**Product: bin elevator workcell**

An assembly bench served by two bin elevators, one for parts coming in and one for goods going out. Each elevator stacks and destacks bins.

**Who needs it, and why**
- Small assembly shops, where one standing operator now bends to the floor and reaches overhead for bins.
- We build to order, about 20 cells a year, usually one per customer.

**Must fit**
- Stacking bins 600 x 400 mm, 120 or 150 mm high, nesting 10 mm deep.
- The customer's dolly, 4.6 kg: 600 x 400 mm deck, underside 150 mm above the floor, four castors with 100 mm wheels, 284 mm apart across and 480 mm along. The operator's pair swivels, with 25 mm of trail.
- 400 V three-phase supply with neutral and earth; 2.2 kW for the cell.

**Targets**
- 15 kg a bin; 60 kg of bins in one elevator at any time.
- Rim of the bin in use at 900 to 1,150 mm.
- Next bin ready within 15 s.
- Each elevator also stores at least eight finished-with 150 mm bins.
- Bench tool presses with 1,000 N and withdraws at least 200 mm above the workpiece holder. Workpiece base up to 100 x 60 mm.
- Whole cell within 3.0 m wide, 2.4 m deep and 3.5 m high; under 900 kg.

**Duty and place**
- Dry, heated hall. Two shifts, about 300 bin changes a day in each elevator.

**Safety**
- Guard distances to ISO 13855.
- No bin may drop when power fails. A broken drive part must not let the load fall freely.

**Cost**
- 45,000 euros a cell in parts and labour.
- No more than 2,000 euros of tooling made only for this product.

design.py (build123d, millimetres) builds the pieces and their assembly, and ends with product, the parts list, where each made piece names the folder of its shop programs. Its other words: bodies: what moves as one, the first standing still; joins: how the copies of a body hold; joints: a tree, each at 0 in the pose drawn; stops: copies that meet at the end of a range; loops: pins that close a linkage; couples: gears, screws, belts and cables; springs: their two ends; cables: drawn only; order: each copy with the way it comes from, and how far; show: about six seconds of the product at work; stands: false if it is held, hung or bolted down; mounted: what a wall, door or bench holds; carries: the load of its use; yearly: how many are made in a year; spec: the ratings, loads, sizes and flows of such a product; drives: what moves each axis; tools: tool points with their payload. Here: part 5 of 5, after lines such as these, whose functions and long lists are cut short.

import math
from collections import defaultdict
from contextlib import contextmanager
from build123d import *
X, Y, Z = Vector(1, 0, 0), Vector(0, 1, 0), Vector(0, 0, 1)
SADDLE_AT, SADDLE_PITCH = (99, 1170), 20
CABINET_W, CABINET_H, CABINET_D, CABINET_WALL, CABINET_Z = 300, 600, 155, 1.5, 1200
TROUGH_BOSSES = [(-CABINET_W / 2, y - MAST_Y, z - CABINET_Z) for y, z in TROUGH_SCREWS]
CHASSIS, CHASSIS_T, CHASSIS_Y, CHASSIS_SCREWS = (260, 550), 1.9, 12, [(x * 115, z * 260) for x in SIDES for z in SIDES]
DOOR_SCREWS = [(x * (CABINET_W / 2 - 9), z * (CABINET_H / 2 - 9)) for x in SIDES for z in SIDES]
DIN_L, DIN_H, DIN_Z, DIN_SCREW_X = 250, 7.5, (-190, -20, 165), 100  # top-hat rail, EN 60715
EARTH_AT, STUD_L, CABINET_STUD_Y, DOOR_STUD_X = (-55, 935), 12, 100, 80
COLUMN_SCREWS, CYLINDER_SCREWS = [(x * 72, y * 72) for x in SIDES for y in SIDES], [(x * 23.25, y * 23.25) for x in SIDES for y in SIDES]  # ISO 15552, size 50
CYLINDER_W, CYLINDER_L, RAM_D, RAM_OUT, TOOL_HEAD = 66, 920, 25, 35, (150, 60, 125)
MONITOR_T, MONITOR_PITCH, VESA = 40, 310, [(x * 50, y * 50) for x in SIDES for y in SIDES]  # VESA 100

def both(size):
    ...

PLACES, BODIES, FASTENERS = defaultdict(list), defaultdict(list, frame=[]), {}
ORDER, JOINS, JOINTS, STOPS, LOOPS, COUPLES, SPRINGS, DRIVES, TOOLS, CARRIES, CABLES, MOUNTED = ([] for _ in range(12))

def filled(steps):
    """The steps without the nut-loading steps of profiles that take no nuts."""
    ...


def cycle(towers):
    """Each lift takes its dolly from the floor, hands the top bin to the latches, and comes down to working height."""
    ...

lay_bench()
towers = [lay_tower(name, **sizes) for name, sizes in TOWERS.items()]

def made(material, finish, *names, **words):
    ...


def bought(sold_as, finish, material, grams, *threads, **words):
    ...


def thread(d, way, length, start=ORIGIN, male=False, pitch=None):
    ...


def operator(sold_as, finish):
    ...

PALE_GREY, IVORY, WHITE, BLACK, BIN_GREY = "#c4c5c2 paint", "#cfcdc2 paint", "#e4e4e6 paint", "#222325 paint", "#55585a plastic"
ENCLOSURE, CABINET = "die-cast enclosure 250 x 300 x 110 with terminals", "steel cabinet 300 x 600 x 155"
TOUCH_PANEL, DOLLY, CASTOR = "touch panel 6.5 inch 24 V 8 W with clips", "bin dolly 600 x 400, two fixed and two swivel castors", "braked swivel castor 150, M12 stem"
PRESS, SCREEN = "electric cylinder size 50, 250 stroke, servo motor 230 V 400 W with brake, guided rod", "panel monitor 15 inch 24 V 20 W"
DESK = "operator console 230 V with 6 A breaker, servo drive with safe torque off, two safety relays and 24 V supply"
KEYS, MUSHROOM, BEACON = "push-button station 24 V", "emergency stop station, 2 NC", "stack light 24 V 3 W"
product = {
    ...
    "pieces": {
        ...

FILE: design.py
        "Lamp button": operator("lit push button 22 mm, 24 V", "#ff6a55 plastic"),
        "Reset button": operator("push button 22 mm, 24 V", "#c02a2a plastic"),
        "Start button": operator("touch button 22 mm, 24 V", "#7fbcc4 plastic"),
        "Stop button": operator("emergency stop button 22 mm, 2 NC", "#c02a2a plastic"),
        "Main switch": operator("main switch 400 V 16 A, 3 poles", "#c02a2a plastic"),
        "Button nut": bought("lock nut M22 x 1", "black plastic", "PA6", 3, thread(22, Z, 6, pitch=1)),
        "Standoff": bought("spacer sleeve 16 x 6.6 x 35", "aluminium", "aluminium", 16),
        "Guard spacer": bought("spacer sleeve 16 x 6.6 x 5", "aluminium", "aluminium", 2.3),
        "Grommet": bought("grommet 26", "black rubber", "rubber", 3),
        "Cover grommet": bought("grommet 12", "black rubber", "rubber", 1),
        "Plate grommet": bought("grommet 18, long neck", "black rubber", "rubber", 2),
        "Cable entry": bought("cable entry grommet 250 x 30", "black rubber", "rubber", 25),
        "Cable saddle": bought("cable saddle", "black plastic", "PA6", 8, *[thread(4, Z, 10, (0, y, 0)) for y in both(SADDLE_PITCH)]),
        "Cable duct": bought("cable duct 30 x 30", "grey plastic", "PVC", 190),
        "Link box": bought("junction box 44 x 90", PALE_GREY, "ABS", 80),
        "Cabinet": bought(CABINET, PALE_GREY, "steel", 5400, *[thread(6, -Y, 10, (x, CHASSIS_Y, z)) for x, z in CHASSIS_SCREWS],
                          *[thread(6, -Y, 12, (x, CABINET_D, z)) for x, z in DOOR_SCREWS],
                          *[thread(6, X, 9, p) for p in TROUGH_BOSSES],
                          thread(6, -X, STUD_L - CABINET_WALL, (CABINET_W / 2 - CABINET_WALL, CABINET_STUD_Y, DIN_Z[0]), male=True)),
        "Cabinet door": bought("cabinet cover 300 x 600", PALE_GREY, "steel", 2100, thread(6, -Y, STUD_L, (DOOR_STUD_X, 0, DIN_Z[0]), male=True)),
        **made("galvanised steel DX51D", "zinc steel", "Mounting plate"),
        "DIN rail": bought("top-hat rail 35 x 7.5", "zinc steel", "steel", 85),
        "Terminal strip": bought("terminal strip with earth terminals, on a rail clip", "grey plastic", "PA6", 400),
        "Breaker": bought("circuit breaker 400 V 6 A, 3 poles", "white plastic", "PA6", 350),
        "Contactor": bought("contactor 400 V 9 A, coil 24 V", "#3a3c3e plastic", "PA6", 330),
        "Safety relay": bought("safety relay 24 V, two channels", "#e0bb14 plastic", "PA6", 200),
        "Curtain relay": bought("safety relay 24 V for light curtains, four contacts 6 A", "#e0bb14 plastic", "PA6", 200),
        "Relay block": bought("relay block, three 24 V coils with diodes, contacts 230 V 6 A", "#2f6fb0 plastic", "PA6", 110),
        "Power supply": bought("power supply 230 V to 24 V 5 A", "aluminium", "aluminium", 600),
        "Inverter": bought("inverter 400 V 550 W with safe torque off and brake resistor", "#3a3c3e plastic", "PC-ABS", 1000),
        "Controller": bought("PLC 24 V, 24 inputs, 16 outputs, encoder counter", "#4d5660 plastic", "PC-ABS", 440),
        "Tall bin": bought("stacking bin 600 x 400 x 150", BIN_GREY, "PP", 1600, prop=True),
        "Low bin": bought("stacking bin 600 x 400 x 120", BIN_GREY, "PP", 1400, prop=True),
        "Parts bin": bought("stacking bin 400 x 300 x 120", "#7db51e plastic", "PP", 800, prop=True),
        "Dolly deck": bought(DOLLY, "aluminium", "aluminium", 2500, prop=True),
        "Dolly castor": bought(DOLLY, "zinc steel", "steel", 450, prop=True),
        "Dolly fixed castor": bought(DOLLY, "zinc steel", "steel", 300, prop=True),
        "Dolly wheel": bought(DOLLY, "#2c2d2f plastic", "PP", 150, prop=True),
        "Bench castor": bought(CASTOR, "zinc steel", "steel", 1200, thread(12, Z, 12, male=True)),
        "Bench wheel": bought(CASTOR, "#b4b4b0 plastic", "PA6", 500),
        "Press cylinder": bought(PRESS, "#1f9a8a paint", "aluminium", 7500, *[thread(8, Z, 16, (x, y, 0)) for x, y in CYLINDER_SCREWS]),
        "Press ram": bought(PRESS, "chrome", "steel", 1500, thread(16, -Z, 26, (0, 0, -RAM_OUT), male=True)),
        "Monitor": bought(SCREEN, "#9a9c9c plastic", "PC-ABS", 3000, *[thread(4, Z, 11, (x, y, 0)) for x, y in VESA]),
        "Monitor glass": bought(SCREEN, "#dcefff paint", "glass", 270),
        "Console": bought(DESK, "#a9aaa4 paint", "steel", 7000),
        "Console glass": bought(DESK, "#3c4044 paint", "glass", 70),
        "Console key": bought(DESK, "#33353a plastic", "PA6", 20),
        "Button station": bought(KEYS, "#d5d8cc paint", "steel", 2500),
        "Station key": bought(KEYS, "#2d7a55 plastic", "PA6", 20),
        "Stop station": bought(MUSHROOM, "#d2a012 plastic", "PC", 180),
        "Stop station head": bought(MUSHROOM, "#c02a2a plastic", "PA6", 40),
        "Beacon base": bought(BEACON, "#6b6d70 plastic", "PC", 250),
        "Beacon green": bought(BEACON, "#1fb455 plastic", "PC", 80),
        "Beacon amber": bought(BEACON, "#a8651a plastic", "PC", 80),
        "Beacon red": bought(BEACON, "#a82430 plastic", "PC", 80),
    },
    "bodies": dict(BODIES),
    "joins": JOINS,  # screws on drive, carriage, latches and ram are set with threadlocker, which is not listed
    "joints": JOINTS,
    "stops": STOPS,
    "loops": LOOPS,
    "couples": COUPLES,
    "springs": SPRINGS,
    "drives": DRIVES,
    "tools": TOOLS,
    "carries": CARRIES,
    # Each tower:
    # 400 V 3~ N PE, 2 A, from the mains cable: main switch, 6 A breaker, two contactors in series, inverter (1.8 A, 2.7 A peak), motor cable 4G1.5 + brake pair.
    # 24 V, 5 A, from the power supply: controller 0.5 A, touch panel 0.3 A, light curtains 0.4 A, contactors 0.4 A, sensors 0.3 A, solenoids 2 x 1.25 A.
    # Brake (230 V, behind the contactors) and both solenoids (24 V): through the curtain relay's contacts, then the relay block, which the controller switches.
    # Encoder: the controller's counter, by its own cable.
    # Home, overtravel, latch-open, latch-shut, stack-top and magazine-full sensors: controller inputs, each by its lead to the terminal strip.
    # Slack-chain, dolly and floor sensors: the carriage's splitter and the travelling cable. Upper-bin sensor and buttons: the box's terminals and the trunk cable.
    # Light curtains: two channels to the curtain relay, which opens the inverter's safe torque off and cuts brake and solenoids, so that brake and latches close.
    # The inverter keeps its mains during a pick; the start button clears this relay and calls the next bin.
    # Stop button: two channels to the safety relay, which drops the contactors and the curtain relay; the side button resets.
    # The controller opens the latches only once the lift has raised the held bins 10 mm, lowers only with both proved shut, and feeds no bin to a full magazine.
    # The lift creeps at 50 mm/s, and so stops in 5 mm, while the top rim is within 120 mm under the lintel or the dolly within 120 mm of the floor.
    # Before each shift, with the forks empty, it runs the motor at 3.8 N m against the closed brake, and blocks the lift if the encoder turns.
    # Earth: a wire each from the terminal strip to lugs on the cabinet, its cover and the base plate; the motor by its cable. The touchscreen box carries 24 V only.
    # Bench: 230 V, 2.5 A, into the console, which feeds the tool's servo motor and brake, and 24 V to light curtain, monitor, buttons and stack light.
    # Its light curtain and its stop button each go in two channels to a safety relay, which opens the servo's safe torque off and lets the brake close.
    # A wire each from the console earths the bench's frame and its table, by a lug on a toothed washer.
    "cables": CABLES,
    "order": filled(ORDER),
    "show": cycle(towers),
    "stands": False,  # the towers take four M12 floor anchors each, which are not drawn; the bench stands free on braked castors
    "mounted": MOUNTED,
    "spec": {"grams": 750000, "volts": 400, "watts": 2200},
}
